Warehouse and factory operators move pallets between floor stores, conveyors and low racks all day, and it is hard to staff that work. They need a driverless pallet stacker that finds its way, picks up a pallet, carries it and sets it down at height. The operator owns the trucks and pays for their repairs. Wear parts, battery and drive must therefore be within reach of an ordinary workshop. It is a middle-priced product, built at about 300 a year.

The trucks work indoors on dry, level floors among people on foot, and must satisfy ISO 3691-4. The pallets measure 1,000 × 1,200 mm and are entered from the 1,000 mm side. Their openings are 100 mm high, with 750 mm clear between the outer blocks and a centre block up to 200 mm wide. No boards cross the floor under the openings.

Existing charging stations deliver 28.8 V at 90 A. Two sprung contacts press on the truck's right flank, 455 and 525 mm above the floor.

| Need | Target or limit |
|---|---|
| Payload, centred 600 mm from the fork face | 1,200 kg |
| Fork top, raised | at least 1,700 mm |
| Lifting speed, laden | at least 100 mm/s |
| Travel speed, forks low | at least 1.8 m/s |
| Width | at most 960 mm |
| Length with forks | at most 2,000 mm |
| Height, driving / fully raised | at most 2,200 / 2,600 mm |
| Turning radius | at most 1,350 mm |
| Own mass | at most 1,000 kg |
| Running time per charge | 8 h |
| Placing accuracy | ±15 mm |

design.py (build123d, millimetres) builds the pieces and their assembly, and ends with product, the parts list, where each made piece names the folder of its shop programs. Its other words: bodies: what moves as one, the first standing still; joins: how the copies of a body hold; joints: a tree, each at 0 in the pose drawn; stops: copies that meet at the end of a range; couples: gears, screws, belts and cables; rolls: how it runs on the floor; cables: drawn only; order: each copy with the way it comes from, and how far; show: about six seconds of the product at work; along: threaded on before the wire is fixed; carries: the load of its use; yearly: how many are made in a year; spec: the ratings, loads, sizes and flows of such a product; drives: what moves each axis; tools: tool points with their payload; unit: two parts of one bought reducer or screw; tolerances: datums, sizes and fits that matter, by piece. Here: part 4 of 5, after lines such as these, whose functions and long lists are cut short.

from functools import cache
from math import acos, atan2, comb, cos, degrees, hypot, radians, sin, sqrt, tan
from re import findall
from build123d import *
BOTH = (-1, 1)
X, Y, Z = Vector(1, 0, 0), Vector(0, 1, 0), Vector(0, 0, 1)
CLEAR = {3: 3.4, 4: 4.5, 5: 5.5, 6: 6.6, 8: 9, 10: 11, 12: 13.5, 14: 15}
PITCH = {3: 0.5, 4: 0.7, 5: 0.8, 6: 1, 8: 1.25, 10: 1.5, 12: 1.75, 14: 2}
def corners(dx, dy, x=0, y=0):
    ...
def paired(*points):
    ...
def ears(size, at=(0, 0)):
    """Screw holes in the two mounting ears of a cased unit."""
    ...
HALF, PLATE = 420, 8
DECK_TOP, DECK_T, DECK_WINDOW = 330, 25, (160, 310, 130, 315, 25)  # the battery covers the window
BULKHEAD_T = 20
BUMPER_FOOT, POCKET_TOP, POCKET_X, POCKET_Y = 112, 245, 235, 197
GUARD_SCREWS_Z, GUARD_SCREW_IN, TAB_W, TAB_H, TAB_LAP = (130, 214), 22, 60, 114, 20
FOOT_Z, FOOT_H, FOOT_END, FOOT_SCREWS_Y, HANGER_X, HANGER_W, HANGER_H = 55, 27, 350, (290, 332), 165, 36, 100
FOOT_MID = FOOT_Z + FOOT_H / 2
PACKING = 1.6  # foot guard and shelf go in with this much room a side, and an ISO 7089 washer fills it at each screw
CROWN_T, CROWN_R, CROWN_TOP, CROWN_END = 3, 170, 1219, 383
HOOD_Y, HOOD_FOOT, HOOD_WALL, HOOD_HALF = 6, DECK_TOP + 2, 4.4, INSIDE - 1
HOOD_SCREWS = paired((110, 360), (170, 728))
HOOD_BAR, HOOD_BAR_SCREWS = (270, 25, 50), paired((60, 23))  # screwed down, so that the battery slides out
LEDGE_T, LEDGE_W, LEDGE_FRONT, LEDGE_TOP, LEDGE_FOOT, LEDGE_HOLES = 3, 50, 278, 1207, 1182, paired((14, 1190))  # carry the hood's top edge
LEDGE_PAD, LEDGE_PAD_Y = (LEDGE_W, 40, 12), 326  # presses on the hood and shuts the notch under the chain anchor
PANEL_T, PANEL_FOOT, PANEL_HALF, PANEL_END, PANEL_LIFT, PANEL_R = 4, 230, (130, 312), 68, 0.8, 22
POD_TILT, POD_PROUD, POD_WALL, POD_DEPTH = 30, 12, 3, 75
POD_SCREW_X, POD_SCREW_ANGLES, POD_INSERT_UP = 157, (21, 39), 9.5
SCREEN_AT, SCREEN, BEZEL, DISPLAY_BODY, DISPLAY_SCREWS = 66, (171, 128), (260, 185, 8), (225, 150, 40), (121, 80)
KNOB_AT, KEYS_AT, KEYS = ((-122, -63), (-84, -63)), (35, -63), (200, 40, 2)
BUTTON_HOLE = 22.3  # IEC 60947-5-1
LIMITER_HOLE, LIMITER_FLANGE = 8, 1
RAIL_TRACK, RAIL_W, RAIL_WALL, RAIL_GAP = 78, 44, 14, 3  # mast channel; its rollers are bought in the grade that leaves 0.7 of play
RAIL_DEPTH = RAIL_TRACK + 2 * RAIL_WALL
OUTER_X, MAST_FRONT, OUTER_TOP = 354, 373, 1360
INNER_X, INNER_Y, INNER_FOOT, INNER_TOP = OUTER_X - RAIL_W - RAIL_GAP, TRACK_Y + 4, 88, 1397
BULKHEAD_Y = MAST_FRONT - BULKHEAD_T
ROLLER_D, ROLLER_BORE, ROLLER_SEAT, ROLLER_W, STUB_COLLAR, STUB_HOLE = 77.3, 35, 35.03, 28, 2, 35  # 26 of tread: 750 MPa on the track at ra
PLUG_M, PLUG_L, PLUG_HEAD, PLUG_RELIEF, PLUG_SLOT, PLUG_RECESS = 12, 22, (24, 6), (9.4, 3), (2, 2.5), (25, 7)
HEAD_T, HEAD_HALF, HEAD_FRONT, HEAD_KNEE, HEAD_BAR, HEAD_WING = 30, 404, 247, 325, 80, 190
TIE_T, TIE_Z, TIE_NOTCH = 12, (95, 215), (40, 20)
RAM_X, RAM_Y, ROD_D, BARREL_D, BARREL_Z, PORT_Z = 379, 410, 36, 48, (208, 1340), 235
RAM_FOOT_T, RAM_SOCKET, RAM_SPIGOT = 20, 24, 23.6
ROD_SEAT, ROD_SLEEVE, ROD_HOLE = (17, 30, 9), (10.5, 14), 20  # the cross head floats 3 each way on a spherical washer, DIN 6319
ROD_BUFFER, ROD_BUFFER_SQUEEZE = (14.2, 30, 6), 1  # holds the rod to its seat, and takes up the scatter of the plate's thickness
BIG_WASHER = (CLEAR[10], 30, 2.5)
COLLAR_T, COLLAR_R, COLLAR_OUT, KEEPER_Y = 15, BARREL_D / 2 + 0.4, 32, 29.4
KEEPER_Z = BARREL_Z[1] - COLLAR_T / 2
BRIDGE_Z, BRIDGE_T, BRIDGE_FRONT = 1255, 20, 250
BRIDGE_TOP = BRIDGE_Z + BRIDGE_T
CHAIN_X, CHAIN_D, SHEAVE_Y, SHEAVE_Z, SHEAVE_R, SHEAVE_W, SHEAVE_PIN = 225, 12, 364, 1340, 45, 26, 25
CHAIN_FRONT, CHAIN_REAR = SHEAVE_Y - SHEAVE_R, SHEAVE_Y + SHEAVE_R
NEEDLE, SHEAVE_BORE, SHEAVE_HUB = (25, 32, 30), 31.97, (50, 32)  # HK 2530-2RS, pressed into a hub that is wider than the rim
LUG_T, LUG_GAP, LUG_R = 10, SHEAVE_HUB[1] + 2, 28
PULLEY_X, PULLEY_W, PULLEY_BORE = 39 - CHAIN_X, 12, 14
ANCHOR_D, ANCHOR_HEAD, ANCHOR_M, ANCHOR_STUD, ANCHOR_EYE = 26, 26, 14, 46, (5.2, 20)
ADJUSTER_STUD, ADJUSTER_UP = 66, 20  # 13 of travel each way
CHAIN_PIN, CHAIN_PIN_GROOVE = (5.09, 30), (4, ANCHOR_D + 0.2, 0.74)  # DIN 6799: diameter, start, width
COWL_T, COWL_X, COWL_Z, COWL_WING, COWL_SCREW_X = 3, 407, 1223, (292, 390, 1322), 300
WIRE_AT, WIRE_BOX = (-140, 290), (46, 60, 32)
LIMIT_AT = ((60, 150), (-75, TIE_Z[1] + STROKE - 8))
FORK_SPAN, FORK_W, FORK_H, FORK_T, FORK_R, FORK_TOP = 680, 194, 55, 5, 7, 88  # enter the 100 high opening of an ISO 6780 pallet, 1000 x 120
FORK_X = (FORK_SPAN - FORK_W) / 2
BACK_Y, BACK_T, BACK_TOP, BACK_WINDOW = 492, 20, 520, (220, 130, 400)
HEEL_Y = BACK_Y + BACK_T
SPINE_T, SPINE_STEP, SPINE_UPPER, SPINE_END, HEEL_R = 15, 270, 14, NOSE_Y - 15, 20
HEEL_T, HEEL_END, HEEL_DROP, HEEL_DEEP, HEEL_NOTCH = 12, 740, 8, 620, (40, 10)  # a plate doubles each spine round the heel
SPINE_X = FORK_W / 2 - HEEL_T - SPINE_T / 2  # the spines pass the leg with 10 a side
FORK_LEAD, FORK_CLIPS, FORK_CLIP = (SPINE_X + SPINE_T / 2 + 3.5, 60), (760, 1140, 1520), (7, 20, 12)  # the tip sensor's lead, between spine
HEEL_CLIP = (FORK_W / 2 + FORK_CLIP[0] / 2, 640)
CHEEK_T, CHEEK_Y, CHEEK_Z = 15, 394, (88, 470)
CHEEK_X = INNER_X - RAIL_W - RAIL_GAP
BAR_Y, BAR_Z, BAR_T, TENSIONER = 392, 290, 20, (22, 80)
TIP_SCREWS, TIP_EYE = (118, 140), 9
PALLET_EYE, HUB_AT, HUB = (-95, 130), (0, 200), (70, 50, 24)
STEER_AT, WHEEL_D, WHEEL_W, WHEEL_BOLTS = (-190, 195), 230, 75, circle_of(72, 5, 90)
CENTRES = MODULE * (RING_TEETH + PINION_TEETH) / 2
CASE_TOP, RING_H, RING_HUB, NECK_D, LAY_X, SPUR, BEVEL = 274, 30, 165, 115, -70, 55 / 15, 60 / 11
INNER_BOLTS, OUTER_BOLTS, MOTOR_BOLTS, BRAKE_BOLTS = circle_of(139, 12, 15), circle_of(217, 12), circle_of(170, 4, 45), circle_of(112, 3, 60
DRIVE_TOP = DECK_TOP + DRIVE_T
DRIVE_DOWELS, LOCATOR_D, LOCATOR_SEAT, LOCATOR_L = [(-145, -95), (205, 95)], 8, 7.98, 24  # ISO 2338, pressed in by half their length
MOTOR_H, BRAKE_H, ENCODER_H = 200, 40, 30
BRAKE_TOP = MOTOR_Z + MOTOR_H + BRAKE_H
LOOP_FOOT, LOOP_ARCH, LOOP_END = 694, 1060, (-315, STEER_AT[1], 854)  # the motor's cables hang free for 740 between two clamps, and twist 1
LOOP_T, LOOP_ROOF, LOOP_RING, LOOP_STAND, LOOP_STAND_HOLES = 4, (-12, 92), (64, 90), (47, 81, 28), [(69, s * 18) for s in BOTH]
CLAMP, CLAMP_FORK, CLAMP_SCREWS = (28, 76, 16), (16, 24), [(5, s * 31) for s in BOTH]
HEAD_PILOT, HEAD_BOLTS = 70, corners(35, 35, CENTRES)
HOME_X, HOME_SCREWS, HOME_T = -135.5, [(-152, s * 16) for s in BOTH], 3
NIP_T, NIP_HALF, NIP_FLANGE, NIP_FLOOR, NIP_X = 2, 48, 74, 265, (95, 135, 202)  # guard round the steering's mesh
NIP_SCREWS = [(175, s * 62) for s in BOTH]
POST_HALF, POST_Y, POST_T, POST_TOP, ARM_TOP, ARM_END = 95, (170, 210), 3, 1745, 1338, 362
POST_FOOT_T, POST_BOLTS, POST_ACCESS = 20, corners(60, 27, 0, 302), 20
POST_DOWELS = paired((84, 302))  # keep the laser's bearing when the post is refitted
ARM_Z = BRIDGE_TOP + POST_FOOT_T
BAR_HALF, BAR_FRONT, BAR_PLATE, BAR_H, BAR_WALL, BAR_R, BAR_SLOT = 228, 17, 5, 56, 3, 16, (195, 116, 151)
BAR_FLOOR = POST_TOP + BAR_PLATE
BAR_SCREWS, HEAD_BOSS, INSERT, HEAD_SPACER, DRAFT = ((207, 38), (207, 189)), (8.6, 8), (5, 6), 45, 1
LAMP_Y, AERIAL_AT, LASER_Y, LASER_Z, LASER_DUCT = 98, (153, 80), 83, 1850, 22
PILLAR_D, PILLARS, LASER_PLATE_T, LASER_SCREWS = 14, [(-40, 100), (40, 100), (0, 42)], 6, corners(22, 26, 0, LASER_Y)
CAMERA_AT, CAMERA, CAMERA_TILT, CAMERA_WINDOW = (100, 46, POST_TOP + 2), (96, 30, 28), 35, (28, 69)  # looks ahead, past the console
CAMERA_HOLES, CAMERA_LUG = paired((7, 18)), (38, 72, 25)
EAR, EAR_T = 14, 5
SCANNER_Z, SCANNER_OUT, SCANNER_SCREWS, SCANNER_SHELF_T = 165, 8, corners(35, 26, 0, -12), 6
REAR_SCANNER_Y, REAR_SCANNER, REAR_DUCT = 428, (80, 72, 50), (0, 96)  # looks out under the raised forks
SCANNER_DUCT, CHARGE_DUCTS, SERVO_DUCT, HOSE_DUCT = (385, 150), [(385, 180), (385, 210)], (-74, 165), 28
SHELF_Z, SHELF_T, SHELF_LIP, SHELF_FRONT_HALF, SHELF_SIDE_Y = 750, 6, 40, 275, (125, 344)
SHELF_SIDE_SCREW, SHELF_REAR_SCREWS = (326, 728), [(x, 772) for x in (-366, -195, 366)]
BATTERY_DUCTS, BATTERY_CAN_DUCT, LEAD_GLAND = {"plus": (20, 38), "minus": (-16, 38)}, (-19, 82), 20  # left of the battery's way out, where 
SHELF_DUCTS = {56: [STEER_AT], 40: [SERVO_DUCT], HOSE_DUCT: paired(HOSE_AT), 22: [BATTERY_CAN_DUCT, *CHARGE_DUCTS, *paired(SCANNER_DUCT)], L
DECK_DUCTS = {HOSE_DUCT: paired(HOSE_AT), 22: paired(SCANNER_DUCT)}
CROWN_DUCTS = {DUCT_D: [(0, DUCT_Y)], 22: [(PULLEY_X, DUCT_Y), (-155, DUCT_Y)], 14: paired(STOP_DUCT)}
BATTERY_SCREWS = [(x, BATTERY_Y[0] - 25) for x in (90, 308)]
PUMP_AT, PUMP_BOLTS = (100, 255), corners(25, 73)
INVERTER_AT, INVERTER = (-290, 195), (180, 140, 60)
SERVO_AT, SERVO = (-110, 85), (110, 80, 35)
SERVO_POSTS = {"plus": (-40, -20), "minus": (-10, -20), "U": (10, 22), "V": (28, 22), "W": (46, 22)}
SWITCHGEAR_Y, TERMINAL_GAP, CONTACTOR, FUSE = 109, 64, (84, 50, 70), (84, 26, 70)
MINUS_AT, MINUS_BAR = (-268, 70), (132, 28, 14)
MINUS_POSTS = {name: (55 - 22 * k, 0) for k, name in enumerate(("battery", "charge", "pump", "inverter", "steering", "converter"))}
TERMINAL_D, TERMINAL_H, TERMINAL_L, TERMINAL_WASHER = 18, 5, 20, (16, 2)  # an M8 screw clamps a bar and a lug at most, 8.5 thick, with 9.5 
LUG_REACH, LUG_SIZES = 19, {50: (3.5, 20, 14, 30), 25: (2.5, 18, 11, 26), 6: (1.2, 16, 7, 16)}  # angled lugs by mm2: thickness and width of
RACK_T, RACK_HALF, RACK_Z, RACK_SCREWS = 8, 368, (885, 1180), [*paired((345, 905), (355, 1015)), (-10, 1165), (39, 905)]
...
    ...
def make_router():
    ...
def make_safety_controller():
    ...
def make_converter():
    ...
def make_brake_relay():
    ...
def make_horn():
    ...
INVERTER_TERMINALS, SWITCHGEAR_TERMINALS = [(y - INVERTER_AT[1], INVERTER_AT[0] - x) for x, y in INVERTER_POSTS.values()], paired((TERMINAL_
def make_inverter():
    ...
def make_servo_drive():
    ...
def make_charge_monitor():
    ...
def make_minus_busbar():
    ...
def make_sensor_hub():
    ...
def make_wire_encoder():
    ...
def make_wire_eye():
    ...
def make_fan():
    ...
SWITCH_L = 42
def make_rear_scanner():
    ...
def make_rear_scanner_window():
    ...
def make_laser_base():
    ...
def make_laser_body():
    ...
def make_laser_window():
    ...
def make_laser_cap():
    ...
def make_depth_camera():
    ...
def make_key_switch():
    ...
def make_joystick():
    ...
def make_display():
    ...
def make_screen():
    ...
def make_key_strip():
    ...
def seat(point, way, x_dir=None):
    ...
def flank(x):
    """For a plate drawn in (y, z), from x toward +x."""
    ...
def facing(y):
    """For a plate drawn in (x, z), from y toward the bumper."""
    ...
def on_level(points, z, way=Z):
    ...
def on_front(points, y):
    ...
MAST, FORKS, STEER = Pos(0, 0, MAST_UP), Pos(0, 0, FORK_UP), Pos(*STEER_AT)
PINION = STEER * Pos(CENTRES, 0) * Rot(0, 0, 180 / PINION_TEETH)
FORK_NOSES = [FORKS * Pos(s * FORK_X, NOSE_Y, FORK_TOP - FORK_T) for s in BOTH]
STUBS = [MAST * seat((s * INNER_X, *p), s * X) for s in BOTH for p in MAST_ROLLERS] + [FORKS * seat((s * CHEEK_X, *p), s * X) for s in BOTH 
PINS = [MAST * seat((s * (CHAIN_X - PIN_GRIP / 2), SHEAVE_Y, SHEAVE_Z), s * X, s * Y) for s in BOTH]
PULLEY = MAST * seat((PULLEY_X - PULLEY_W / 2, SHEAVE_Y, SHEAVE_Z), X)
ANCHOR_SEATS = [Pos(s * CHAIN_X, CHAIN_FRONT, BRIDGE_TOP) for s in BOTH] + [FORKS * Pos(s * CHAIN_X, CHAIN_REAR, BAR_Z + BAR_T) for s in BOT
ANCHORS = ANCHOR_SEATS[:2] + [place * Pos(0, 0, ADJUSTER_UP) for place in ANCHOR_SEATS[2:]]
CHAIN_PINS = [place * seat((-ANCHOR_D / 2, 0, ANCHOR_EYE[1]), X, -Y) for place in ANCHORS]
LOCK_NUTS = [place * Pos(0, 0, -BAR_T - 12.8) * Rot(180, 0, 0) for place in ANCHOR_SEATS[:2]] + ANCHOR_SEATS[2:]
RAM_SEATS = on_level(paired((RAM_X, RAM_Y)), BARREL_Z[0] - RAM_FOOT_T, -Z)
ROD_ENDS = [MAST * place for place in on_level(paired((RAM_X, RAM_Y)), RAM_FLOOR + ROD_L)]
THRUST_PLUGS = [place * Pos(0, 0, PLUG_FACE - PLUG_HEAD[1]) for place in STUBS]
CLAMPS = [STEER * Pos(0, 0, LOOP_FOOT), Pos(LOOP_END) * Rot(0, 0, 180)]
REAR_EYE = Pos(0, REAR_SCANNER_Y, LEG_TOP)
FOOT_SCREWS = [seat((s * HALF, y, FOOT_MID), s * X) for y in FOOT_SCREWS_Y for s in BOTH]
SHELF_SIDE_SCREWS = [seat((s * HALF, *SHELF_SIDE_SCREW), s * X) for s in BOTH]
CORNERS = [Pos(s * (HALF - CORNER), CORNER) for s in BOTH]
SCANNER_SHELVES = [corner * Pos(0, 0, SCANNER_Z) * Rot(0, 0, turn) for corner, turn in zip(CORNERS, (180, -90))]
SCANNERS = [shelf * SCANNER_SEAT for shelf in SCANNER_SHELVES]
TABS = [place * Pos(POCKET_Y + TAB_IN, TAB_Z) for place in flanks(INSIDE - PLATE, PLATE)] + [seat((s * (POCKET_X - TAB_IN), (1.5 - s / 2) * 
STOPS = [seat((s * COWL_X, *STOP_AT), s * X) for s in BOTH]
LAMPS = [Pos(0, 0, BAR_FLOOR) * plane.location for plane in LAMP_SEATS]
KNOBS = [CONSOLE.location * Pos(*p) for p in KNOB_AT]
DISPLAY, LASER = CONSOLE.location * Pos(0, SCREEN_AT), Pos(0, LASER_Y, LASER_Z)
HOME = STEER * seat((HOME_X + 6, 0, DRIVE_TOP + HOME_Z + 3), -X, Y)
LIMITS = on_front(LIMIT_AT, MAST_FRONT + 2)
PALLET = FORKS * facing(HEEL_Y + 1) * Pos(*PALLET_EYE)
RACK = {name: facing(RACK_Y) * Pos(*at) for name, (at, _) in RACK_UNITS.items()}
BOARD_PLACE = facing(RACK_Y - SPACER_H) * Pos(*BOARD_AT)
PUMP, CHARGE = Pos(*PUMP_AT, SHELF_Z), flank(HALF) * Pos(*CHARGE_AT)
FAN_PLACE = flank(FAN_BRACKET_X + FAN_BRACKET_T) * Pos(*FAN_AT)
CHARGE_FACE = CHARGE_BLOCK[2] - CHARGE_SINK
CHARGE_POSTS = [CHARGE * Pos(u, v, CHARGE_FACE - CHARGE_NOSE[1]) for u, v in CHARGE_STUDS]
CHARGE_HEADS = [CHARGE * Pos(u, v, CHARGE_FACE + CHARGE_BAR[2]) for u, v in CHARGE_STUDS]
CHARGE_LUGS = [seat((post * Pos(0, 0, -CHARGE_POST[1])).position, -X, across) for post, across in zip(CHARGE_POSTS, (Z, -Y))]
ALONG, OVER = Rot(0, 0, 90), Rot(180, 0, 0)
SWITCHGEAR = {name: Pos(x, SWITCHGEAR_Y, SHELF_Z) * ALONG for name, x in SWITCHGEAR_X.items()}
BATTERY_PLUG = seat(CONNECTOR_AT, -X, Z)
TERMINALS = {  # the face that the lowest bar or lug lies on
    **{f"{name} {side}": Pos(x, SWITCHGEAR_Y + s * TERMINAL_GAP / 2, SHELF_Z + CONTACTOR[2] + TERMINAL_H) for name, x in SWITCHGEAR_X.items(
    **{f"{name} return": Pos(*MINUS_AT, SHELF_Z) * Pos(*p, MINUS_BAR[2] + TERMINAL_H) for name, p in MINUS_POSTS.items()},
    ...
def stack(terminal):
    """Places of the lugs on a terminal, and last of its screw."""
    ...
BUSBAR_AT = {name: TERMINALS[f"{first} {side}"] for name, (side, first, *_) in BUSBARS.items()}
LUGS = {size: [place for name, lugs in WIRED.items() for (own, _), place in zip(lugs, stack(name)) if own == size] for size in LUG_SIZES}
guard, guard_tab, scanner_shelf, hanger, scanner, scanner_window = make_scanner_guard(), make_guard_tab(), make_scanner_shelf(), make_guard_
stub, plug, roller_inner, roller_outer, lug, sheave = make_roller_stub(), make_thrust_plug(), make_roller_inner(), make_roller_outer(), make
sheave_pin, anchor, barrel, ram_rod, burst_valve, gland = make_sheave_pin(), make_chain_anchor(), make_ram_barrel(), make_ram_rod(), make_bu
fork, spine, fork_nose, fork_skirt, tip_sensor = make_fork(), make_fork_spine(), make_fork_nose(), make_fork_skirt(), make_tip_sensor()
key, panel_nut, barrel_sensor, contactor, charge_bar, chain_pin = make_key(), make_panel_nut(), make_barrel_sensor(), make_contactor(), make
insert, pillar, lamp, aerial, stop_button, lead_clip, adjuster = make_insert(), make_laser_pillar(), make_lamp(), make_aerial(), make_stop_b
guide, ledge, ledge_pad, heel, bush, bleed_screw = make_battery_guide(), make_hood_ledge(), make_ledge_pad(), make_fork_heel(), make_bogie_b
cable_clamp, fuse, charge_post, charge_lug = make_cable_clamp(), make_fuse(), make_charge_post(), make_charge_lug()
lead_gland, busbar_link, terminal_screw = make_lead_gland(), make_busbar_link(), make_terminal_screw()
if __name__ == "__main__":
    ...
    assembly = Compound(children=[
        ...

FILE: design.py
        STEER * Pos(0, 0, BRAKE_TOP) * make_motor_cable_bracket(),  # Motor cable bracket-1
        *[STEER * place * cap_screw(6, 55) for place in on_level(BRAKE_BOLTS, BRAKE_TOP + LOOP_T)],  # Brake screw
        *[place * cable_clamp for place in CLAMPS],  # Cable clamp
        *[place * Pos(x, y, CLAMP[2]) * cap_screw(5, 20) for place in CLAMPS for x, y in CLAMP_SCREWS],  # Cable clamp screw
        STEER * Pos(0, 0, BRAKE_TOP) * make_motor_encoder(),  # Traction encoder-1
        *[STEER * place * cap_screw(4, 10) for place in on_level(ENCODER_SCREWS, BRAKE_TOP + 3)],  # Encoder screw with thread lock
        STEER * Pos(CENTRES, 0, DRIVE_TOP) * make_steering_gearbox(),  # Steering gearbox-1
        STEER * Pos(CENTRES, 0, DRIVE_TOP) * make_steering_stator(),  # Steering stator-1
        STEER * Pos(CENTRES, 0, DRIVE_TOP) * make_steering_rotor(),  # Steering rotor-1
        PINION * Pos(0, 0, DRIVE_TOP) * make_steering_shaft(),  # Steering shaft-1
        PINION * Pos(0, 0, PINION_Z) * make_pinion(),  # Pinion-1
        PINION * Pos(0, 0, PINION_Z - 3) * sleeve(CLEAR[6], 28, 3),  # Pinion washer-1
        PINION * Pos(0, 0, PINION_Z - 3) * OVER * cap_screw(6, 16),  # Pinion screw with thread lock-1
        *[STEER * place * cap_screw(6, 25) for place in on_level(HEAD_BOLTS, DRIVE_TOP + 10)],  # Gearmotor screw
        STEER * make_gear_guard(),  # Gear guard-1
        *[STEER * place * cap_screw(6, 16) for place in on_level(NIP_SCREWS, DECK_TOP - DECK_T - NIP_T, -Z)],  # Gear guard screw
        STEER * Pos(0, 0, DRIVE_TOP) * make_home_bracket(),  # Home bracket-1
        *[STEER * place * cap_screw(6, 16) for place in on_level(HOME_SCREWS, DRIVE_TOP + HOME_T)],  # Home bracket screw
        *[place * barrel_sensor for place in (HOME, *LIMITS)],  # Proximity switch
        *[place * nut(12, 6) for place in (HOME, HOME * Pos(0, 0, 6 + HOME_T), *on_front(LIMIT_AT, BULKHEAD_Y), PALLET * Pos(0, 0, BACK_T + 1))],  # Switch nut

        MAST * Pos(-INNER_X, INNER_Y, INNER_FOOT) * make_left_inner_rail(),  # Left inner rail-1
        MAST * Pos(INNER_X, INNER_Y, INNER_FOOT) * Rot(0, 0, 180) * make_right_inner_rail(),  # Right inner rail-1
        MAST * Pos(0, 0, INNER_TOP) * make_cross_head(),  # Cross head-1
        MAST * facing(INNER_Y - RAIL_DEPTH / 2 + TIE_T) * make_mast_tie(),  # Mast tie-1
        *[pin * Pos(0, 0, z) * lug for pin in PINS for z in (0, LUG_T + LUG_GAP)],  # Sheave lug
        *[pin * sheave_pin for pin in PINS],  # Sheave pin
        *[pin * Pos(0, 0, (PIN_GRIP - SHEAVE_HUB[1]) / 2) * sheave for pin in PINS],  # Sheave
        *[pin * Pos(0, 0, (PIN_GRIP - NEEDLE[2]) / 2) * sleeve(*NEEDLE) for pin in PINS],  # Needle bearing
        *[pin * Pos(0, 0, PIN_GRIP) * sleeve(25.1, 35, PIN_SHIM) for pin in PINS],  # Sheave pin shim
        *[pin * Pos(0, 0, PIN_GROOVES[0][1] + 0.05) * clip(PIN_GROOVES[0][0], 31, 1.2, 4) for pin in PINS],  # Circlip
        PULLEY * make_cable_pulley(),  # Cable pulley-1
        PINS[0] * Pos(0, 0, PIN_GROOVES[1][1]) * clip(12, 23, 1.3, 10.5),  # Pulley clip-1
        *[place * stub for place in STUBS],  # Roller stub
        *[place * Pos(0, 0, STUB_COLLAR) * roller_inner for place in STUBS],  # Mast roller inner
        *[place * Pos(0, 0, STUB_COLLAR) * roller_outer for place in STUBS],  # Mast roller outer
        *[place * plug for place in THRUST_PLUGS],  # Thrust plug
        *[place * Pos(0, 0, -PLUG_L - 12) * OVER * set_screw(PLUG_M, 12) for place in THRUST_PLUGS],  # Plug set screw
        *[place * anchor for place in ANCHORS[:2]],  # Chain anchor
        *[place * adjuster for place in ANCHORS[2:]],  # Chain adjuster
        *[place * chain_pin for place in CHAIN_PINS],  # Chain pin
        *[place * Pos(0, 0, CHAIN_PIN_GROOVE[1]) * clip(4, 9, 0.7, 3.4) for place in CHAIN_PINS],  # Chain pin clip
        *[place * Pos(0, 0, -BAR_T) * OVER * nut(ANCHOR_M, 12.8) for place in ANCHOR_SEATS],  # Anchor nut
        *[place * nut(ANCHOR_M, 7) for place in LOCK_NUTS],  # Anchor lock nut
        *[Pos(s * RAM_X, RAM_Y) * barrel for s in BOTH],  # Ram barrel
        *[seat((s * RAM_X, RAM_Y + BLEED_BOSS[1], BLEED_Z), Y, Z) * bleed_screw for s in BOTH],  # Bleed screw
        *[seat((s * OUTER_X, RAM_Y + KEEPER_Y, KEEPER_Z), s * X) * sleeve(6.4, 10, RAM_X - OUTER_X + COLLAR_R) for s in BOTH],  # Keeper sleeve
        *[seat((s * (RAM_X + COLLAR_OUT), RAM_Y + KEEPER_Y, KEEPER_Z), s * X) * cap_screw(6, 70) for s in BOTH],  # Keeper screw
        *[place * sleeve(*BIG_WASHER) for place in RAM_SEATS],  # Ram washer
        *[place * Pos(0, 0, BIG_WASHER[2]) * cap_screw(10, 25) for place in RAM_SEATS],  # Ram screw
        *[MAST * Pos(s * RAM_X, RAM_Y, RAM_FLOOR) * ram_rod for s in BOTH],  # Ram rod
        *[place * sleeve(*ROD_SEAT) for place in ROD_ENDS],  # Rod seat
        *[place * sleeve(*ROD_SLEEVE, ROD_SLEEVE_L) for place in ROD_ENDS],  # Rod sleeve
        *[place * Pos(0, 0, ROD_SEAT[2] + HEAD_T) * sleeve(*ROD_BUFFER) for place in ROD_ENDS],  # Rod buffer
        *[place * Pos(0, 0, ROD_SLEEVE_L) * sleeve(*BIG_WASHER) for place in ROD_ENDS],  # Rod washer
        *[place * Pos(0, 0, ROD_SLEEVE_L + BIG_WASHER[2]) * button_screw(10, 60) for place in ROD_ENDS],  # Rod screw
        *[place * burst_valve for place in on_front(paired((RAM_X, PORT_Z)), RAM_Y + PORT_Y)],  # Burst valve
        Pos(*WIRE_AT, BRIDGE_TOP) * ALONG * make_wire_encoder(),  # Height encoder-1
        MAST * Pos(*WIRE_AT, INNER_TOP) * OVER * make_wire_eye(),  # Wire eye-1
        Pos(PULLEY_X, CHAIN_FRONT, BRIDGE_TOP) * gland,  # Cable gland-1
        FORKS * Pos(PULLEY_X, CHAIN_REAR, BAR_Z) * make_cable_tensioner(),  # Cable tensioner-1

        FORKS * facing(HEEL_Y) * make_carriage_plate(),  # Carriage plate-1
        FORKS * flank(-CHEEK_X) * make_left_cheek(),  # Left cheek-1
        FORKS * flank(CHEEK_X - CHEEK_T) * make_right_cheek(),  # Right cheek-1
        FORKS * Pos(0, 0, BAR_Z) * make_anchor_bar(),  # Anchor bar-1
        *[FORKS * Pos(s * FORK_X, 0, FORK_TOP) * fork for s in BOTH],  # Fork
        *[FORKS * flank(s * FORK_X + k * SPINE_X - SPINE_T / 2) * spine for s in BOTH for k in BOTH],  # Fork spine
        *[FORKS * flank(s * FORK_X + k * (FORK_W - HEEL_T) / 2 - HEEL_T / 2) * heel for s in BOTH for k in BOTH],  # Fork heel
        *[place * fork_nose for place in FORK_NOSES],  # Fork nose
        *[place * fork_skirt for place in FORK_NOSES],  # Fork skirt
        *[place * tip_sensor for place in FORK_NOSES],  # Fork tip sensor
        *[place * Pos(0, y, FORK_T) * sunk_screw(4, 12) for place in FORK_NOSES for y in TIP_SCREWS],  # Tip sensor screw
        *[FORKS * Pos(s * (FORK_X - x), y, FORK_LEAD[1]) * lead_clip for s in BOTH for x, y in (HEEL_CLIP, *[(FORK_LEAD[0], y) for y in FORK_CLIPS])],  # Lead clip
        PALLET * barrel_sensor,  # Pallet sensor-1
        FORKS * facing(BACK_Y) * Pos(*HUB_AT) * make_sensor_hub(),  # Sensor hub-1

        CORNERS[0] * Pos(0, 0, (POCKET_TOP - 1 + BUMPER_FOOT) / 2) * Rot(0, 0, 180) * guard,  # Scanner guard-1
        CORNERS[1] * Pos(0, 0, (POCKET_TOP - 1 + BUMPER_FOOT) / 2) * OVER * guard,  # Scanner guard-2
        *[place * guard_tab for place in TABS],  # Guard tab
        *[place * scanner_shelf for place in SCANNER_SHELVES],  # Scanner shelf
        *[place * scanner for place in SCANNERS],  # Safety scanner
        *[place * scanner_window for place in SCANNERS],  # Scanner window
        *[place * Pos(x, y, SCANNER_SHELF_T) * cap_screw(5, 12) for place in SCANNERS for x, y in SCANNER_SCREWS],  # Scanner screw
        REAR_EYE * make_rear_scanner(),  # Rear scanner-1
        REAR_EYE * make_rear_scanner_window(),  # Rear scanner window-1
        *[REAR_EYE * place * cap_screw(5, 12) for place in on_level(ears(REAR_SCANNER), EAR_T)],  # Rear scanner screw
        facing(BULKHEAD_Y) * Pos(*REAR_DUCT) * grommet(22, BULKHEAD_T),  # Bulkhead grommet-1
        Pos(0, 0, FOOT_Z) * make_foot_guard(),  # Foot guard-1
        *[place * Pos(0, 0, -PLATE - PACKING) * sleeve(8.4, 16, PACKING) for place in FOOT_SCREWS],  # Foot guard packing
        *[place * button_screw(8, 16) for place in FOOT_SCREWS],  # Foot guard screw
        *[seat((s * HALF, POCKET_Y + GUARD_SCREW_IN, z), s * X) * button_screw(8, 16) for z in GUARD_SCREWS_Z for s in BOTH],  # Side guard screw
        *[place * button_screw(8, 16) for place in on_front(paired((HANGER_X, FOOT_MID)), 0)],  # Front guard screw
        *[place * button_screw(8, 16) for place in on_front(paired(*[(POCKET_X - GUARD_SCREW_IN, z) for z in GUARD_SCREWS_Z]), 0)],  # Bumper screw

        Pos(0, 0, DECK_TOP) * make_battery(),  # Battery-1
        BATTERY_PLUG * make_battery_plug(),  # Battery plug-1
        *[place * cap_screw(8, 25) for place in on_level(BATTERY_SCREWS, DECK_TOP + 6)],  # Battery screw
        Pos(0, 0, SHELF_Z) * make_shelf(),  # Shelf-1
        *[place * lead_gland for place in on_level(SHELF_DUCTS[LEAD_GLAND], SHELF_Z - SHELF_T, -Z)],  # Battery lead gland
        *[place * grommet(22, SHELF_T) for place in on_level(SHELF_DUCTS[22], SHELF_Z)],  # Grommet 22
        *[place * grommet(40, SHELF_T) for place in on_level(SHELF_DUCTS[40], SHELF_Z)],  # Grommet 40
        *[place * grommet(56, SHELF_T) for place in on_level(SHELF_DUCTS[56], SHELF_Z)],  # Grommet 56
        *[place * grommet(14, CROWN_T) for place in on_level(CROWN_DUCTS[14], CROWN_TOP)],  # Grommet 14
        *[place * grommet(28, CROWN_T) for place in on_level(CROWN_DUCTS[28], CROWN_TOP)],  # Grommet 28
        *[place * grommet(22, CROWN_T) for place in on_level(CROWN_DUCTS[22], CROWN_TOP)],  # Crown grommet
        *[place * grommet(HOSE_DUCT, SHELF_T) for place in on_level(SHELF_DUCTS[HOSE_DUCT], SHELF_Z)],  # Shelf hose grommet
        *[place * cap_screw(6, 16) for place in on_front(SHELF_REAR_SCREWS, BULKHEAD_Y - SHELF_T)],  # Shelf screw
        *[place * Pos(0, 0, -PLATE - PACKING) * sleeve(6.4, 12, PACKING) for place in SHELF_SIDE_SCREWS],  # Shelf packing
        *[place * button_screw(6, 16) for place in SHELF_SIDE_SCREWS],  # Shelf side screw
        *[place * grommet(22, DECK_T) for place in on_level(DECK_DUCTS[22], DECK_TOP)],  # Deck grommet
        *[place * grommet(HOSE_DUCT, DECK_T) for place in on_level(DECK_DUCTS[HOSE_DUCT], DECK_TOP)],  # Deck hose grommet
        Pos(*WIRE_DUCT, BRIDGE_TOP) * grommet(22, BRIDGE_T),  # Bridge grommet-1
        PUMP * make_pump_block(),  # Pump block-1
        PUMP * make_pump_motor(),  # Pump motor-1
        PUMP * make_oil_tank(),  # Oil tank-1
        *[PUMP * place * cap_screw(6, 16) for place in on_level(PUMP_BOLTS, 8)],  # Pump screw
        Pos(*INVERTER_AT, SHELF_Z) * ALONG * make_inverter(),  # Traction inverter-1
        Pos(*SERVO_AT, SHELF_Z) * make_servo_drive(),  # Steering drive-1
        *[SWITCHGEAR[name] * contactor for name in ("pump", "charge")],  # Contactor
        SWITCHGEAR["main"] * contactor,  # Main contactor-1
        SWITCHGEAR["main fuse"] * fuse,  # Main fuse-1
        SWITCHGEAR["pump fuse"] * fuse,  # Pump fuse-1
        SWITCHGEAR["steering fuse"] * fuse,  # Steering fuse-1
        SWITCHGEAR["logic fuse"] * fuse,  # Logic fuse-1
        SWITCHGEAR["charge fuse"] * fuse,  # Charge fuse-1
        SWITCHGEAR["monitor"] * make_charge_monitor(),  # Charge monitor-1
        Pos(*MINUS_AT, SHELF_Z) * make_minus_busbar(),  # Minus busbar-1
        BUSBAR_AT["battery"] * make_battery_busbar(),  # Battery busbar-1
        BUSBAR_AT["switched"] * make_switched_busbar(),  # Switched busbar-1
        *[BUSBAR_AT[name] * busbar_link for name in ("pump", "charge")],  # Busbar link
        *[place * angled_lug(50) for place in LUGS[50]],  # Cable lug 50
        *[place * angled_lug(25) for place in LUGS[25]],  # Cable lug 25
        *[place * angled_lug(6) for place in LUGS[6]],  # Cable lug 6
        *[stack(f"inverter {phase}")[0] * straight_lug("inverter") for phase in "UVW"],  # Traction phase lug
        *[stack(f"servo {phase}")[0] * straight_lug("servo") for phase in "UVW"],  # Steering phase lug
        *[stack(name)[-1] * terminal_screw for name in TERMINALS],  # Terminal screw
        *[place * cap_screw(5, 12) for place in on_level(SHELF_UNIT_SCREWS, SHELF_Z + EAR_T)],  # Shelf unit screw
        CLAMPS[1] * Pos(0, 0, SHELF_Z - LOOP_END[2]) * make_shelf_cable_bracket(),  # Shelf cable bracket-1
        *[place * cap_screw(5, 12) for place in on_level(LOOP_STAND_SCREWS, SHELF_Z + LOOP_T)],  # Cable bracket screw
        facing(BULKHEAD_Y) * make_rack_plate(),  # Rack plate-1
        *[place * cap_screw(6, 25) for place in on_front(RACK_SCREWS, RACK_Y)],  # Rack screw
        RACK["computer"] * make_computer(),  # Navigation computer-1
        RACK["router"] * make_router(),  # Network switch-1
        RACK["safety"] * make_safety_controller(),  # Safety controller-1
        RACK["converter"] * make_converter(),  # Converter-1
        RACK["relay"] * make_brake_relay(),  # Brake relay-1
        facing(RACK_Y) * Pos(*HORN_AT) * make_horn(),  # Horn-1
        *[place * cap_screw(5, 12) for place in on_front(RACK_UNIT_SCREWS, RACK_Y - EAR_T)],  # Rack unit screw
        *[place * cap_screw(5, 12) for place in on_level(BRIDGE_TAPS[4:], BRIDGE_TOP + EAR_T)],  # Height encoder screw
        *[FORKS * place * cap_screw(5, 12) for place in on_front(BACK_TAPS, BACK_Y - EAR_T)],  # Hub screw
        *[place * spacer(3, SPACER_H) for place in on_front(BOARD_POSTS, RACK_Y)],  # Board spacer
        BOARD_PLACE * make_io_board(),  # IO board-1
        *[BOARD_PLACE * Pos(x, y, BOARD[2]) * cap_screw(3, 6) for x, y in BOARD_HOLES],  # Board screw
        Location() * make_fan_bracket(),  # Fan bracket-1
        *[place * cap_screw(6, 16) for place in on_front(FAN_BRACKET_SCREWS, BULKHEAD_Y - FAN_BRACKET_T)],  # Fan bracket screw
        FAN_PLACE * make_fan(),  # Fan-1
        *[FAN_PLACE * Pos(x, y, FAN[1]) * cap_screw(4, 30) for x, y in FAN_SCREWS],  # Fan screw
        CHARGE * make_charge_block(),  # Charge block-1
        *[CHARGE * Pos(0, v, CHARGE_FACE) * charge_bar for v in CHARGE_ROWS],  # Charge bar
        *[place * charge_post for place in CHARGE_POSTS],  # Charge post
        *[place * sunk_screw(8, 50) for place in CHARGE_HEADS[:2]],  # Charge stud
        *[place * sunk_screw(8, 30) for place in CHARGE_HEADS[2:]],  # Charge bar screw
        *[place * charge_lug for place in CHARGE_LUGS],  # Charge lug
        *[place * Pos(0, 0, CHARGE_LUG[0]) * sleeve(8.4, 18, 2) for place in CHARGE_LUGS],  # Charge spring washer
        *[place * Pos(0, 0, CHARGE_LUG[0] + 2) * nut(8, 9.2) for place in CHARGE_LUGS],  # Charge nut
        *[CHARGE * Pos(u, v, CHARGE_GRIP) * limiter(CHARGE_GRIP) for u, v in CHARGE_SCREWS],  # Charge block sleeve
        *[CHARGE * Pos(u, v, CHARGE_GRIP + LIMITER_FLANGE) * cap_screw(6, 12) for u, v in CHARGE_SCREWS],  # Charge block screw

        Pos(0, 0, BRIDGE_TOP) * make_post_foot(),  # Post foot-1
        Location() * make_post_front(),  # Post front-1
        Location() * make_post_back(),  # Post back-1
        Location() * make_post_left(),  # Post left-1
        Location() * make_post_right(),  # Post right-1
        Pos(0, 0, POST_TOP) * make_head_plate(),  # Head plate-1
        *[place * cap_screw(10, 40) for place in on_level(POST_BOLTS, ARM_Z + POST_T)],  # Post screw
        *[place * dowel(LOCATOR_D, LOCATOR_L) for place in on_level(POST_DOWELS, BRIDGE_TOP - LOCATOR_L / 2)],  # Post dowel
        Pos(0, 0, BAR_FLOOR) * make_head(),  # Head-1
        *[place * insert for place in on_level(paired(*BAR_SCREWS), BAR_FLOOR + HEAD_SPACER, -Z)],  # Head insert
        *[place * spacer(4, HEAD_SPACER) for place in on_level(paired(*BAR_SCREWS), BAR_FLOOR + HEAD_SPACER, -Z)],  # Head spacer
        *[place * cap_screw(4, 10) for place in on_level(paired(*BAR_SCREWS), POST_TOP, -Z)],  # Head screw

        Pos(0, LASER_Y, BAR_FLOOR + BAR_H) * grommet(LASER_DUCT, BAR_WALL),  # Head grommet-1
        *[place * lamp for place in LAMPS],  # Signal lamp
        *[place * aerial for place in on_level(paired(AERIAL_AT), BAR_FLOOR + BAR_H)],  # Aerial
        *[place * nut(12, 6) for place in on_level(paired(AERIAL_AT), BAR_FLOOR + BAR_H - BAR_WALL, -Z)],  # Aerial nut
        flank(CAMERA_AT[0] + CAMERA[0] / 2) * make_camera_lug(),  # Camera lug-1
        CAMERA_PLACE * make_depth_camera(),  # Depth camera-1
        *[flank(CAMERA_AT[0] + CAMERA[0] / 2 + BAR_PLATE) * Pos(*p) * cap_screw(4, 12) for p in CAMERA_SCREWS],  # Camera screw
        *[place * pillar for place in on_level(PILLARS, BAR_FLOOR)],  # Laser pillar
        *[place * cap_screw(6, 16) for place in on_level(PILLARS, POST_TOP, -Z)],  # Pillar screw
        Pos(0, 0, LASER_Z - LASER_PLATE_T) * make_laser_plate(),  # Laser plate-1
        *[place * sunk_screw(6, 16) for place in on_level(PILLARS, LASER_Z)],  # Laser plate screw
        LASER * make_laser_base(),  # Navigation laser base-1
        LASER * make_laser_body(),  # Navigation laser body-1
        LASER * make_laser_window(),  # Navigation laser window-1
        LASER * make_laser_cap(),  # Navigation laser cap-1
        *[place * cap_screw(5, 12) for place in on_level(LASER_SCREWS, LASER_Z - LASER_PLATE_T, -Z)],  # Laser screw
        Location() * make_cowl(),  # Cowl-1
        *[place * button_screw(6, 16) for place in on_front(paired((COWL_SCREW_X, BRIDGE_Z + BRIDGE_T / 2)), BRIDGE_FRONT - COWL_T)],  # Cowl screw
        *[place * sleeve(BUTTON_HOLE, 52, 1) for place in STOPS],  # Stop button plate
        *[place * Pos(0, 0, 1) * stop_button for place in STOPS],  # Emergency stop button

        Pos(HOOD_BAR_AT) * make_hood_bar(),  # Hood bar-1
        *[place * cap_screw(8, 65) for place in on_level(HOOD_BAR_SCREWS, DECK_TOP + HOOD_BAR[2])],  # Hood bar screw
        *[Pos(s * CHAIN_X, 0) * ledge for s in BOTH],  # Hood ledge
        *[Pos(s * CHAIN_X, LEDGE_PAD_Y, LEDGE_TOP) * ledge_pad for s in BOTH],  # Ledge pad
        *[place * cap_screw(6, 16) for place in on_front(LEDGE_SCREWS, BULKHEAD_Y - LEDGE_T)],  # Ledge screw
        Location() * make_hood(),  # Hood-1
        Pos(0, 0, PANEL_LIFT) * make_front_panel(),  # Front panel-1
        *[place * limiter(PANEL_T + HOOD_WALL) for place in on_front(HOOD_SCREWS, HOOD_Y - PANEL_T)],  # Hood sleeve
        *[place * button_screw(6, 16) for place in on_front(HOOD_SCREWS, HOOD_Y - PANEL_T - LIMITER_FLANGE)],  # Hood screw
        CONSOLE.location * make_console(),  # Console-1
        *[plane.location * Pos(0, 0, POD_INSERT_UP) * OVER * insert for plane in POD_SCREWS],  # Console insert
        *[plane.location * OVER * sunk_screw(4, 16) for plane in POD_SCREWS],  # Console screw
        DISPLAY * make_display(),  # Display-1
        DISPLAY * make_screen(),  # Screen-1
        *[DISPLAY * place * sleeve(4.3, 9, 0.5) for place in on_level(corners(*DISPLAY_SCREWS), -POD_WALL, -Z)],  # Display spring washer
        *[DISPLAY * place * cap_screw(4, 8) for place in on_level(corners(*DISPLAY_SCREWS), -POD_WALL - 0.5, -Z)],  # Display screw
        KNOBS[0] * make_key_switch(),  # Key switch-1
        KNOBS[1] * make_joystick(),  # Joystick-1
        CONSOLE.location * Pos(*KEYS_AT) * make_key_strip(),  # Key strip-1
        *[place * Pos(0, 0, -BAR_WALL) * OVER * panel_nut for place in (*LAMPS, *STOPS, *KNOBS)],  # Panel nut
    ])


# The product
RED, BLACK = "#d8281c paint", "#1e1f21 paint"
S235, S355 = "mild steel S235", "structural steel S355"


def copies(name, *numbers):
    """copies("Pin", 3) names all three; copies("Pin", 2, 4) the second to the fourth."""
    first, last = numbers if len(numbers) == 2 else (1, numbers[0])
    return [f"{name}-{k}" for k in range(first, last + 1)]


def made(material, finish, *names):
    return {name: {"folder": name.lower().replace(" ", "_"), "material": material, "finish": finish} for name in names}


def standard(size, *names, **more):
    return {name: {"bought": size, **more} for name in names}


def unit(name, grams, finish, *threads, material="steel"):
    return {"bought": name, "grams": grams, "finish": finish, "material": material, **({"threads": list(threads)} if threads else {})}


def thread(d, start, end, male=False, pitch=None):
    return {"male": male, "d": d, "pitch": pitch or PITCH[d], "from": list(start), "to": list(end)}


def taps(d, points, z0, z1, male=False, pitch=None):
    return [thread(d, (p[0], p[1], z0), (p[0], p[1], z1), male, pitch) for p in points]


def stud(d, z0, z1, pitch):
    return thread(d, (0, 0, z0), (0, 0, z1), True, pitch)


def terminals(points, top):
    return taps(8, points, top, top - TERMINAL_L)


GEARBOX = "helical-bevel drive gearbox 20:1 with taper roller bearings and lip seals"
TRACTION_MOTOR = "AC traction motor 24 V 2 kW, 8.5 N m at 2250 rpm, 21.5 N m peak, 3400 rpm at most"
STEERING_MOTOR = "servo gearmotor 24 V 400 W 1.27 N m with two-channel absolute safety encoder and planetary gearbox 40:1"
RAM = "single-acting hydraulic cylinder, plunger 36, stroke 920, 160 bar"
POWER_PACK = "hydraulic power pack 24 V 2.2 kW 7 l/min with relief, check and proportional lowering valve"
CASTER_UNIT, DRIVE_WHEEL, SLEW_RING = "sprung twin-wheel swivel caster 125, polyurethane, 2.8 kN preload, 100 N/mm, 12 travel", "polyurethane drive wheel 230 x 75", "crossed roller bearing 115 x 240 x 28, sealed"
NAV_LASER, SAFETY_SCANNER = "navigation laser scanner 360 degrees 24 V 10 W", "safety laser scanner 275 degrees 24 V 4 W, PL d"
BRAKE, TOUCH_PANEL, MAST_ROLLER = "two-stage spring-applied brake 24 V 30 W, 8 and 12 N m", "touch display 8.4 inch 24 V 10 W", "mast roller bearing 35 x 77.3 x 28, sealed"
BATTERY_PACK = "LiFePO4 battery 24 V 180 Ah with protection BMS, thermistors, isolator and DIN 43589 connector"
COMPACT_SCANNER = "compact safety laser scanner 275 degrees 24 V 4 W, PL d"
PLASTIC, ALLOY = "black plastic", "aluminium"
TERMINAL_PAIR = terminals(SWITCHGEAR_TERMINALS, CONTACTOR[2] + TERMINAL_H)
FUSES = {"Main fuse": 300, "Pump fuse": 150, "Charge fuse": 125, "Steering fuse": 40, "Logic fuse": 15}

pieces = {
    **made(S235, RED, "Left side", "Right side", "Deck", "Bumper", "Crown plate", "Ram foot", "Leg nose", "Leg skirt", "Battery guide"),
    **made(S355, RED, "Left leg root", "Right leg root", "Leg", "Leg tie", "Heel plate"),
    **made(S235, BLACK, "Bulkhead", "Ram collar", "Stirrup", "Guard hanger", "Scanner guard", "Guard tab", "Scanner shelf", "Foot guard", "Cowl", "Fork nose", "Fork skirt",
           "Post foot", "Post front", "Post back", "Post left", "Post right", "Head plate", "Camera lug"),
    **made(S355, BLACK, "Outer rail", "Bridge", "Left inner rail", "Right inner rail", "Cross head", "Mast tie", "Sheave lug", "Carriage plate", "Left cheek", "Right cheek", "Anchor bar",
           "Fork", "Fork spine", "Fork heel", "Roller stub"),
    **made(S355, "zinc steel", "Rocker", "Drive plate"),
    **made(S235, "zinc steel", "Shelf", "Fan bracket", "Home bracket", "Gear guard", "Hood bar", "Hood ledge", "Motor cable bracket", "Shelf cable bracket"),
    **made("steel C45", "zinc steel", "Load axle", "Bogie pin", "Sheave"),
    **made("alloy steel 42CrMo4", "blackened steel", "Ring gear", "Chain anchor", "Chain adjuster"),
    **made("case-hardening steel 16MnCr5", "blackened steel", "Pinion", "Sheave pin"),
    **made("aluminium 6061-T6", ALLOY, "Motor adaptor", "Rack plate", "Laser plate", "Laser pillar"),
    **made("phosphor bronze", "bronze", "Thrust plug"),
    **made("acetal (POM)", PLASTIC, "Cable pulley"),
    **made("phenolic laminate", PLASTIC, "Charge block"),
    **made("copper", "copper", "Charge bar", "Charge post"),
    **made("copper", "tin", "Battery busbar", "Switched busbar", "Busbar link"),
    **made("ABS", "#d8281c plastic", "Hood"),
    **made("ABS", "#26272a plastic", "Front panel"),
    **made("ABS", "#2c2e33 plastic", "Console"),
    **made("ABS", PLASTIC, "Head"),
    **made("FR4", "green plastic", "IO board"),
    "Gear case": unit(GEARBOX, 19000, BLACK, *taps(8, INNER_BOLTS, CASE_TOP, CASE_TOP - 15), material="cast iron"),
    "Input pinion": unit(GEARBOX, 550, "steel"),
    "Lay shaft": unit(GEARBOX, 1300, "steel"),
    "Wheel shaft": unit(GEARBOX, 2900, "steel", *taps(12, WHEEL_BOLTS, HUB_X[1], HUB_X[0])),
    "Drive wheel centre": unit(DRIVE_WHEEL, 6000, "dark grey paint", material="cast iron"),
    "Drive tyre": unit(DRIVE_WHEEL, 1200, "black rubber", material="polyurethane"),
    "Slewing ring outer": unit(SLEW_RING, 3900, "steel"),
    "Slewing ring inner": unit(SLEW_RING, 2900, "steel"),
    "Traction stator": unit(TRACTION_MOTOR, 15000, ALLOY, *taps(6, BRAKE_BOLTS, MOTOR_H, MOTOR_H - 14)),
    "Traction rotor": unit(TRACTION_MOTOR, 5200, "steel"),
    "Brake": unit(BRAKE, 3000, "zinc steel", *taps(4, ENCODER_SCREWS, BRAKE_H, BRAKE_H - 10)),
    "Brake disc": unit(BRAKE, 300, "steel"),
    "Traction encoder": unit("two-channel hollow-shaft safety encoder 58 with two outputs, 5 V", 200, PLASTIC, material=ALLOY),
    "Steering stator": unit(STEERING_MOTOR, 1400, BLACK),
    "Steering rotor": unit(STEERING_MOTOR, 480, "steel"),
    "Steering gearbox": unit(STEERING_MOTOR, 2400, BLACK),
    "Steering shaft": unit(STEERING_MOTOR, 900, "steel", *taps(6, [(0, 0)], PINION_Z + 1 - DRIVE_TOP, PINION_Z + 17 - DRIVE_TOP)),
    "Key": unit("parallel key DIN 6885 A 6x6x22", 6, "steel"),
    "Pinion washer": unit("shaft end washer 6.6 x 28 x 3", 14, "zinc steel"),
    "Ram washer": unit("large washer ISO 7093 M10", 12, "zinc steel"),
    "Rod washer": unit("large washer ISO 7093 M10", 12, "blackened steel"),
    "Rod seat": unit("spherical washer and seat DIN 6319 C and D, 17 x 30", 34, "blackened steel"),  # the pair is drawn as one ring
    "Rod sleeve": unit("steel spacer tube 10.5 x 14, cut to 44", 23, "blackened steel"),
    "Rod buffer": unit("NBR washer 14.2 x 30 x 6, 60 Shore A", 4, "black rubber", material="rubber NBR"),
    "Charge lug": unit("tinned copper cable lug 25 mm2, M8", 14, "copper", material="copper"),
    "Charge spring washer": unit("conical spring washer DIN 6796 M8", 3, "zinc steel", material="spring steel"),
    "Cable clamp": unit("split cable clamp for three cables of 8 and three of 5", 35, PLASTIC, material="PA6"),
    "Cable tensioner": unit("spring cable tensioner M12x1.5, 30 N, 40 travel", 70, PLASTIC, stud(12, 0, 10, 1.5), material="PA6"),
    "Ledge pad": unit("self-adhesive EPDM foam pad 50 x 40 x 12", 4, "black rubber", material="foam"),
    "Hood sleeve": unit("flanged compression limiter M6, 8.4 long", 2, "blackened steel"),
    "Charge block sleeve": unit("flanged compression limiter M6, 5 long", 1, "zinc steel"),
    **{f"Grommet {hole}": unit(f"EPDM cable grommet for a hole of {hole}", round(hole / 8), "black rubber", material="rubber EPDM") for hole in (14, 22, 28, 40, 56)},
    "Deck grommet": unit("EPDM sleeve grommet for a hole of 22 in a plate of 25", 5, "black rubber", material="rubber EPDM"),
    "Deck hose grommet": unit("EPDM sleeve grommet for a hole of 28 in a plate of 25", 6, "black rubber", material="rubber EPDM"),
    "Shelf hose grommet": unit("EPDM cable grommet for a hole of 28 in a plate of 6", 4, "black rubber", material="rubber EPDM"),
    **{name: unit("EPDM sleeve grommet for a hole of 22 in a plate of 20", 4, "black rubber", material="rubber EPDM") for name in ("Bridge grommet", "Bulkhead grommet")},
    **{name: unit("EPDM cable grommet for a hole of 22 in a wall of 3", 3, "black rubber", material="rubber EPDM") for name in ("Head grommet", "Crown grommet")},
    "Keeper sleeve": unit("steel spacer tube 6.4 x 10, cut to 49.4", 18, "blackened steel"),
    "Lead clip": unit("self-adhesive rubber cable clip for 4 mm", 2, "black rubber", material="rubber EPDM"),
    "Chain pin": unit("hardened connecting pin with head for leaf chain LH0844, 5.09 x 30", 5, "steel", material="bearing steel 100Cr6"),
    "Steering lug": unit("hardened dowel pin ISO 8734 12m6 x 50", 44, "steel", material="bearing steel 100Cr6"),
    "Steering stop": unit("hardened dowel pin ISO 8734 12m6 x 45", 40, "steel", material="bearing steel 100Cr6"),
    "Caster plate": unit(CASTER_UNIT, 1400, "zinc steel"),
    "Caster fork": unit(CASTER_UNIT, 2400, "zinc steel"),
    "Caster wheel": unit(CASTER_UNIT, 1700, "black rubber", material="polyurethane"),
    "Load roller": unit("polyurethane load roller 85 x 70 on a steel core", 1100, "#4a4440 rubber"),
    "Axle shim": unit("shim washer DIN 988 20x28x1.5", 4, "steel"),
    "Bogie bush": unit("flanged bronze bush 20 x 24 x 12, flange 30 x 4", 24, "bronze", material="bronze"),
    "Roll pin": unit("spring pin ISO 8752 5x32", 3, "blackened steel"),
    "Mast roller inner": unit(MAST_ROLLER, 230, "steel"),
    "Mast roller outer": unit(MAST_ROLLER, 590, "steel"),
    "Needle bearing": unit("needle roller bearing HK 2530-2RS, sealed and greased", 47, "steel"),
    "Sheave pin shim": unit("shim washer DIN 988 25x35x1.4", 5, "steel"),
    "Circlip": {**unit("circlip DIN 471 25x1.2", 2, "blackened steel", material="spring steel"), "flexible": True},
    "Brake circlip": unit("circlip DIN 471 20x1.2", 1, "blackened steel", material="spring steel"),
    "Ram barrel": unit(RAM, 6500, BLACK, thread(13.2, (0, PORT_Y, PORT_Z), (0, PORT_Y + PORT_THREAD, PORT_Z), pitch=1.337), *taps(10, [(0, 0)], BARREL_Z[0] - RAM_FOOT_T, BARREL_Z[0] + 7),
                       thread(6, (0, BLEED_BOSS[1], BLEED_Z), (0, BLEED_BOSS[1] - BLEED_THREAD, BLEED_Z))),
    "Ram rod": unit(RAM, 9100, "chrome", *taps(10, [(0, 0)], ROD_L, ROD_L - 25)),
    "Bleed screw": unit(RAM, 4, "blackened steel", stud(6, 0, 1 - BLEED_THREAD, 1)),
    "Burst valve": unit("hose burst valve G1/4, ISO 1179-2", 110, "zinc steel", stud(13.2, 0, -12, 1.337)),
    "Pump block": unit(POWER_PACK, 4800, ALLOY, material=ALLOY),
    "Pump motor": unit(POWER_PACK, 9000, BLACK, *terminals(PUMP_POSTS.values(), PUMP_POST_TOP)),
    "Oil tank": unit(POWER_PACK, 3300, "white plastic", material="HDPE"),
    "Battery": unit(BATTERY_PACK, 60000, "#3a3d42 paint"),
    "Battery plug": unit(BATTERY_PACK, 450, PLASTIC, material="PA6"),
    "Traction inverter": unit("AC motor controller 24 V 250 A, CAN, safe torque off, precharge, two brake outputs", 2400, PLASTIC, *terminals(INVERTER_TERMINALS, INVERTER[2] + TERMINAL_H), material=ALLOY),
    "Steering drive": unit("servo drive 24 V 60 A peak, CAN, safe torque off", 450, PLASTIC, *terminals(SERVO_POSTS.values(), SERVO[2] + TERMINAL_H), material=ALLOY),
    "Contactor": unit("DC contactor 24 V 200 A, coil 12 W with suppressor", 650, PLASTIC, *TERMINAL_PAIR, material="PBT"),
    "Main contactor": unit("sealed DC contactor 24 V 400 A with mirror contact, coil 12 W with suppressor", 700, PLASTIC, *TERMINAL_PAIR, material="PBT"),
    **{name: unit(f"fuse {amps} A in its holder with M8 terminals", 160, PLASTIC, *TERMINAL_PAIR, material="PBT") for name, amps in FUSES.items()},
    "Charge monitor": unit("DC voltage and current relay 24 V with 150 A shunt, directional, fed by the voltage that it measures, two isolated outputs", 200, PLASTIC, *TERMINAL_PAIR, material="PBT"),
    "Minus busbar": unit("tinned copper busbar 500 A with six M8 terminals on an insulating base", 320, PLASTIC, *terminals(MINUS_POSTS.values(), MINUS_BAR[2] + TERMINAL_H), material="PBT"),
    **{f"Cable lug {size}": unit(f"tinned copper cable lug {size} mm2, M8, angled 90 degrees", grams, "copper", material="copper") for size, grams in zip(LUG_SIZES, (30, 16, 5))},
    "Traction phase lug": unit("tinned copper cable lug 16 mm2, M8", 10, "copper", material="copper"),
    "Steering phase lug": unit("tinned copper cable lug 6 mm2, M8", 5, "copper", material="copper"),
    "Terminal screw": unit("hexagon screw M8x20 with captive spring washer", 14, "zinc steel", stud(8, 0, TERMINAL_WASHER[1] - TERMINAL_L, PITCH[8])),
    "Battery lead gland": unit("cable gland M20x1.5 for 7 to 13 mm", 10, PLASTIC, stud(LEAD_GLAND, 0, -SHELF_T, 1.5), material="PA6"),
    "Brake relay": unit("safety relay module 24 V 3 W, two outputs of two force-guided 6 A contacts in series, with feedback contacts and varistors, PL e", 200, "yellow plastic", material="PC"),
    "Navigation computer": unit("fanless industrial computer 24 V 40 W", 1900, "dark grey paint", material=ALLOY),
    "Network switch": unit("Ethernet switch with two PoE ports and wireless client 24 V 8 W", 450, "#2b4f86 paint", material=ALLOY),
    "Safety controller": unit("safety controller with speed and angle monitoring 24 V 8 W, PL d", 900, "yellow plastic", material="PC"),
    "Converter": unit("isolated DC-DC converter 24 V to 24 V 300 W", 800, ALLOY, material=ALLOY),
    "Horn": unit("warning sounder 24 V 3 W", 90, PLASTIC, material="ABS"),
    "Fan": unit("fan 92 x 25, 24 V 3 W", 100, PLASTIC, material="PBT"),
    "Sensor hub": unit("sensor hub M12, CAN, 24 V", 120, PLASTIC, material="PBT"),
    "Height encoder": unit("two-channel draw-wire safety encoder 1250 mm, 24 V", 300, PLASTIC, material=ALLOY),
    "Wire eye": unit("draw-wire end fitting M6", 8, "steel", stud(6, 0, -12, 1)),
    "Proximity switch": unit("inductive proximity switch M12, 24 V", 25, "brass", stud(12, 0, SWITCH_L - 6, 1), material="brass"),
    "Pallet sensor": unit("photoelectric sensor M12, 24 V", 25, "brass", stud(12, 0, SWITCH_L - 6, 1), material="brass"),
    "Fork tip sensor": unit("photoelectric distance sensor 24 V", 30, PLASTIC, *taps(4, [(0, y) for y in TIP_SCREWS], 0, -10), material="zinc"),
    "Safety scanner": unit(SAFETY_SCANNER, 600, PLASTIC, *taps(5, SCANNER_SCREWS, 0, -10), material=ALLOY),
    "Scanner window": unit(SAFETY_SCANNER, 70, PLASTIC, material="PC"),
    "Rear scanner": unit(COMPACT_SCANNER, 320, PLASTIC, material=ALLOY),
    "Rear scanner window": unit(COMPACT_SCANNER, 40, PLASTIC, material="PC"),
    "Navigation laser base": unit(NAV_LASER, 300, "#3aa48c paint", *taps(5, [(x, y - LASER_Y) for x, y in LASER_SCREWS], 0, 10), material=ALLOY),
    "Navigation laser body": unit(NAV_LASER, 350, PLASTIC, material="ABS"),
    "Navigation laser window": unit(NAV_LASER, 130, "#8a1c14 plastic", material="acrylic"),
    "Navigation laser cap": unit(NAV_LASER, 20, PLASTIC, material="ABS"),
    "Depth camera": unit("depth camera 24 V 4 W, Ethernet", 130, ALLOY, *[thread(4, (CAMERA[0] / 2, *p), (CAMERA[0] / 2 - 10, *p)) for p in CAMERA_HOLES], material=ALLOY),
    "Signal lamp": unit("LED signal lamp 24 V 2 W, green and amber, M22", 60, "#c9f7d2 plastic", stud(22, 0, -14, 1.5), material="PC"),
    "Aerial": unit("WLAN stub aerial, M12", 45, PLASTIC, stud(12, 0, -14, 1), material="ASA"),
    "Emergency stop button": unit("emergency stop button 22 mm, two break contacts", 50, "red plastic", stud(22, 0, -14, 1.5), material="PA6"),
    "Stop button plate": unit("yellow backing plate for a 22 mm stop button", 3, "yellow plastic", material="PC"),
    "Key switch": unit("key switch 22 mm, 24 V: off, on and spring-return reset", 40, PLASTIC, stud(22, 0, -14, 1.5), material="PA6"),
    "Joystick": unit("fingertip joystick 22 mm, 5 V", 40, PLASTIC, stud(22, 0, -14, 1.5), material="PA6"),
    "Panel nut": unit("panel nut M22x1.5", 4, PLASTIC, *taps(22, [(0, 0)], 0, 5, pitch=1.5), material="PA6"),
    "Display": unit(TOUCH_PANEL, 1200, PLASTIC, *taps(4, corners(*DISPLAY_SCREWS), 0, BEZEL[2] - 1.5), material=ALLOY),
    "Screen": unit(TOUCH_PANEL, 80, "#ece8fb plastic", material="glass"),
    "Key strip": unit("self-adhesive membrane keypad, five keys", 20, "#b9bcc6 plastic", material="PET"),
    "Board spacer": unit("hexagon spacer M3x10, male and female", 2, "brass", stud(3, 0, -6, 0.5), *taps(3, [(0, 0)], SPACER_H, SPACER_H - 7), material="brass"),
    "Head spacer": unit("hexagon spacer M4x45, male and female", 14, "brass", stud(4, 0, -6, 0.7), *taps(4, [(0, 0)], HEAD_SPACER, HEAD_SPACER - 7), material="brass"),
    **standard("INSERT M4x6", "Head insert", "Console insert"),
    **standard("BEARING 6204", "Load bearing inner", "Load bearing outer"),
    **standard("GLAND M12", "Cable gland"),
    **standard("DIN6799 4", "Chain pin clip"),
    **standard("DIN6799 12", "Pulley clip"),
    **standard("ISO2338 8x24", "Drive plate dowel", "Post dowel"),
    **standard("ISO4026 M12x12", "Plug set screw"),
    **standard("ISO7089 M6", "Shelf packing"),
    **standard("ISO7089 M8", "Foot guard packing"),
    **standard("ISO7040 M8", "Charge nut"),
    **standard("ISO4032 M14", "Anchor nut"),
    **standard("ISO4035 M14", "Anchor lock nut"),
    **standard("ISO4035 M12x1", "Switch nut", "Aerial nut"),
    **standard("ISO4017 M12x25", "Wheel bolt"),
    **standard("ISO4762 M3x6", "Board screw"),
    **standard("DIN137 M4", "Display spring washer"),
    **standard("ISO4762 M4x8", "Display screw"),
    **standard("ISO4762 M4x10", "Encoder screw with thread lock", "Head screw"),
    **standard("ISO4762 M4x12", "Camera screw"),
    **standard("ISO4762 M4x30", "Fan screw"),
    **standard("ISO4762 M5x12", "Scanner screw", "Shelf unit screw", "Rack unit screw", "Height encoder screw", "Hub screw", "Laser screw", "Rear scanner screw", "Cable bracket screw"),
    **standard("ISO4762 M5x20", "Cable clamp screw"),
    **standard("ISO4762 M6x12", "Charge block screw"),
    **standard("ISO4762 M6x16", "Pinion screw with thread lock", "Home bracket screw", "Shelf screw", "Fan bracket screw", "Pillar screw", "Gear guard screw", "Pump screw", "Ledge screw"),
    **standard("ISO4762 M6x25", "Gearmotor screw", "Rack screw"),
    **standard("ISO4762 M6x55", "Brake screw"),
    **standard("ISO4762 M6x70", "Keeper screw", finish="blackened steel"),
    **standard("ISO4762 M8x25", "Motor screw", "Battery screw"),
    **standard("ISO4762 M8x35", "Slewing ring screw"),
    **standard("ISO4762 M8x65", "Hood bar screw"),
    **standard("ISO4762 M8x100", "Gear case screw"),
    **standard("ISO4762 M10x20", "Caster screw"),
    **standard("ISO4762 M10x25", "Ram screw"),
    **standard("ISO4762 M10x40", "Post screw"),
    **standard("ISO4762 M12x40", "Drive plate screw"),
    **standard("ISO7380 M6x16", "Cowl screw", "Hood screw", finish="blackened steel"),
    **standard("ISO7380 M6x16", "Shelf side screw", finish=RED),
    **standard("ISO7380 M8x12", "Corner screw"),
    **standard("ISO7380 M8x16", "Foot guard screw"),
    **standard("ISO7380 M8x16", "Bumper screw", finish=RED),
    **standard("ISO7380 M8x16", "Side guard screw", "Front guard screw", finish="blackened steel"),
    **standard("ISO10642 M4x12", "Tip sensor screw", finish="blackened steel"),
    **standard("ISO10642 M6x16", "Laser plate screw"),
    **standard("ISO10642 M8x30", "Charge bar screw"),
    **standard("ISO10642 M8x50", "Charge stud"),
    **standard("ISO7380 M10x60", "Rod screw", finish="blackened steel"),
    **standard("ISO10642 M4x16", "Console screw"),
}
for name, length in (("Chain anchor", ANCHOR_STUD), ("Chain adjuster", ADJUSTER_STUD)):
    pieces[name]["threads"] = [stud(ANCHOR_M, -ANCHOR_RELIEF[1], -length, PITCH[ANCHOR_M])]
pieces["Thrust plug"]["threads"] = [stud(PLUG_M, -PLUG_RELIEF[1], -PLUG_L, PITCH[PLUG_M])]
pieces["Roller stub"]["threads"] = taps(PLUG_M, [(0, 0)], SEAT_END - PLUG_RECESS[1], -RAIL_WALL)

SIDES, INNER_RAILS, CHEEKS, LEG_ROOTS = ([f"Left {name}-1", f"Right {name}-1"] for name in ("side", "inner rail", "cheek", "leg root"))
CHAIN_ENDS = copies("Chain anchor", 2) + copies("Chain adjuster", 2)
HANDS = list(zip((1, 2), BOTH, ("left", "right")))


def roller_parts(first, last):
    return [c for name in ("Roller stub", "Mast roller inner", "Thrust plug", "Plug set screw") for c in copies(name, first, last)]
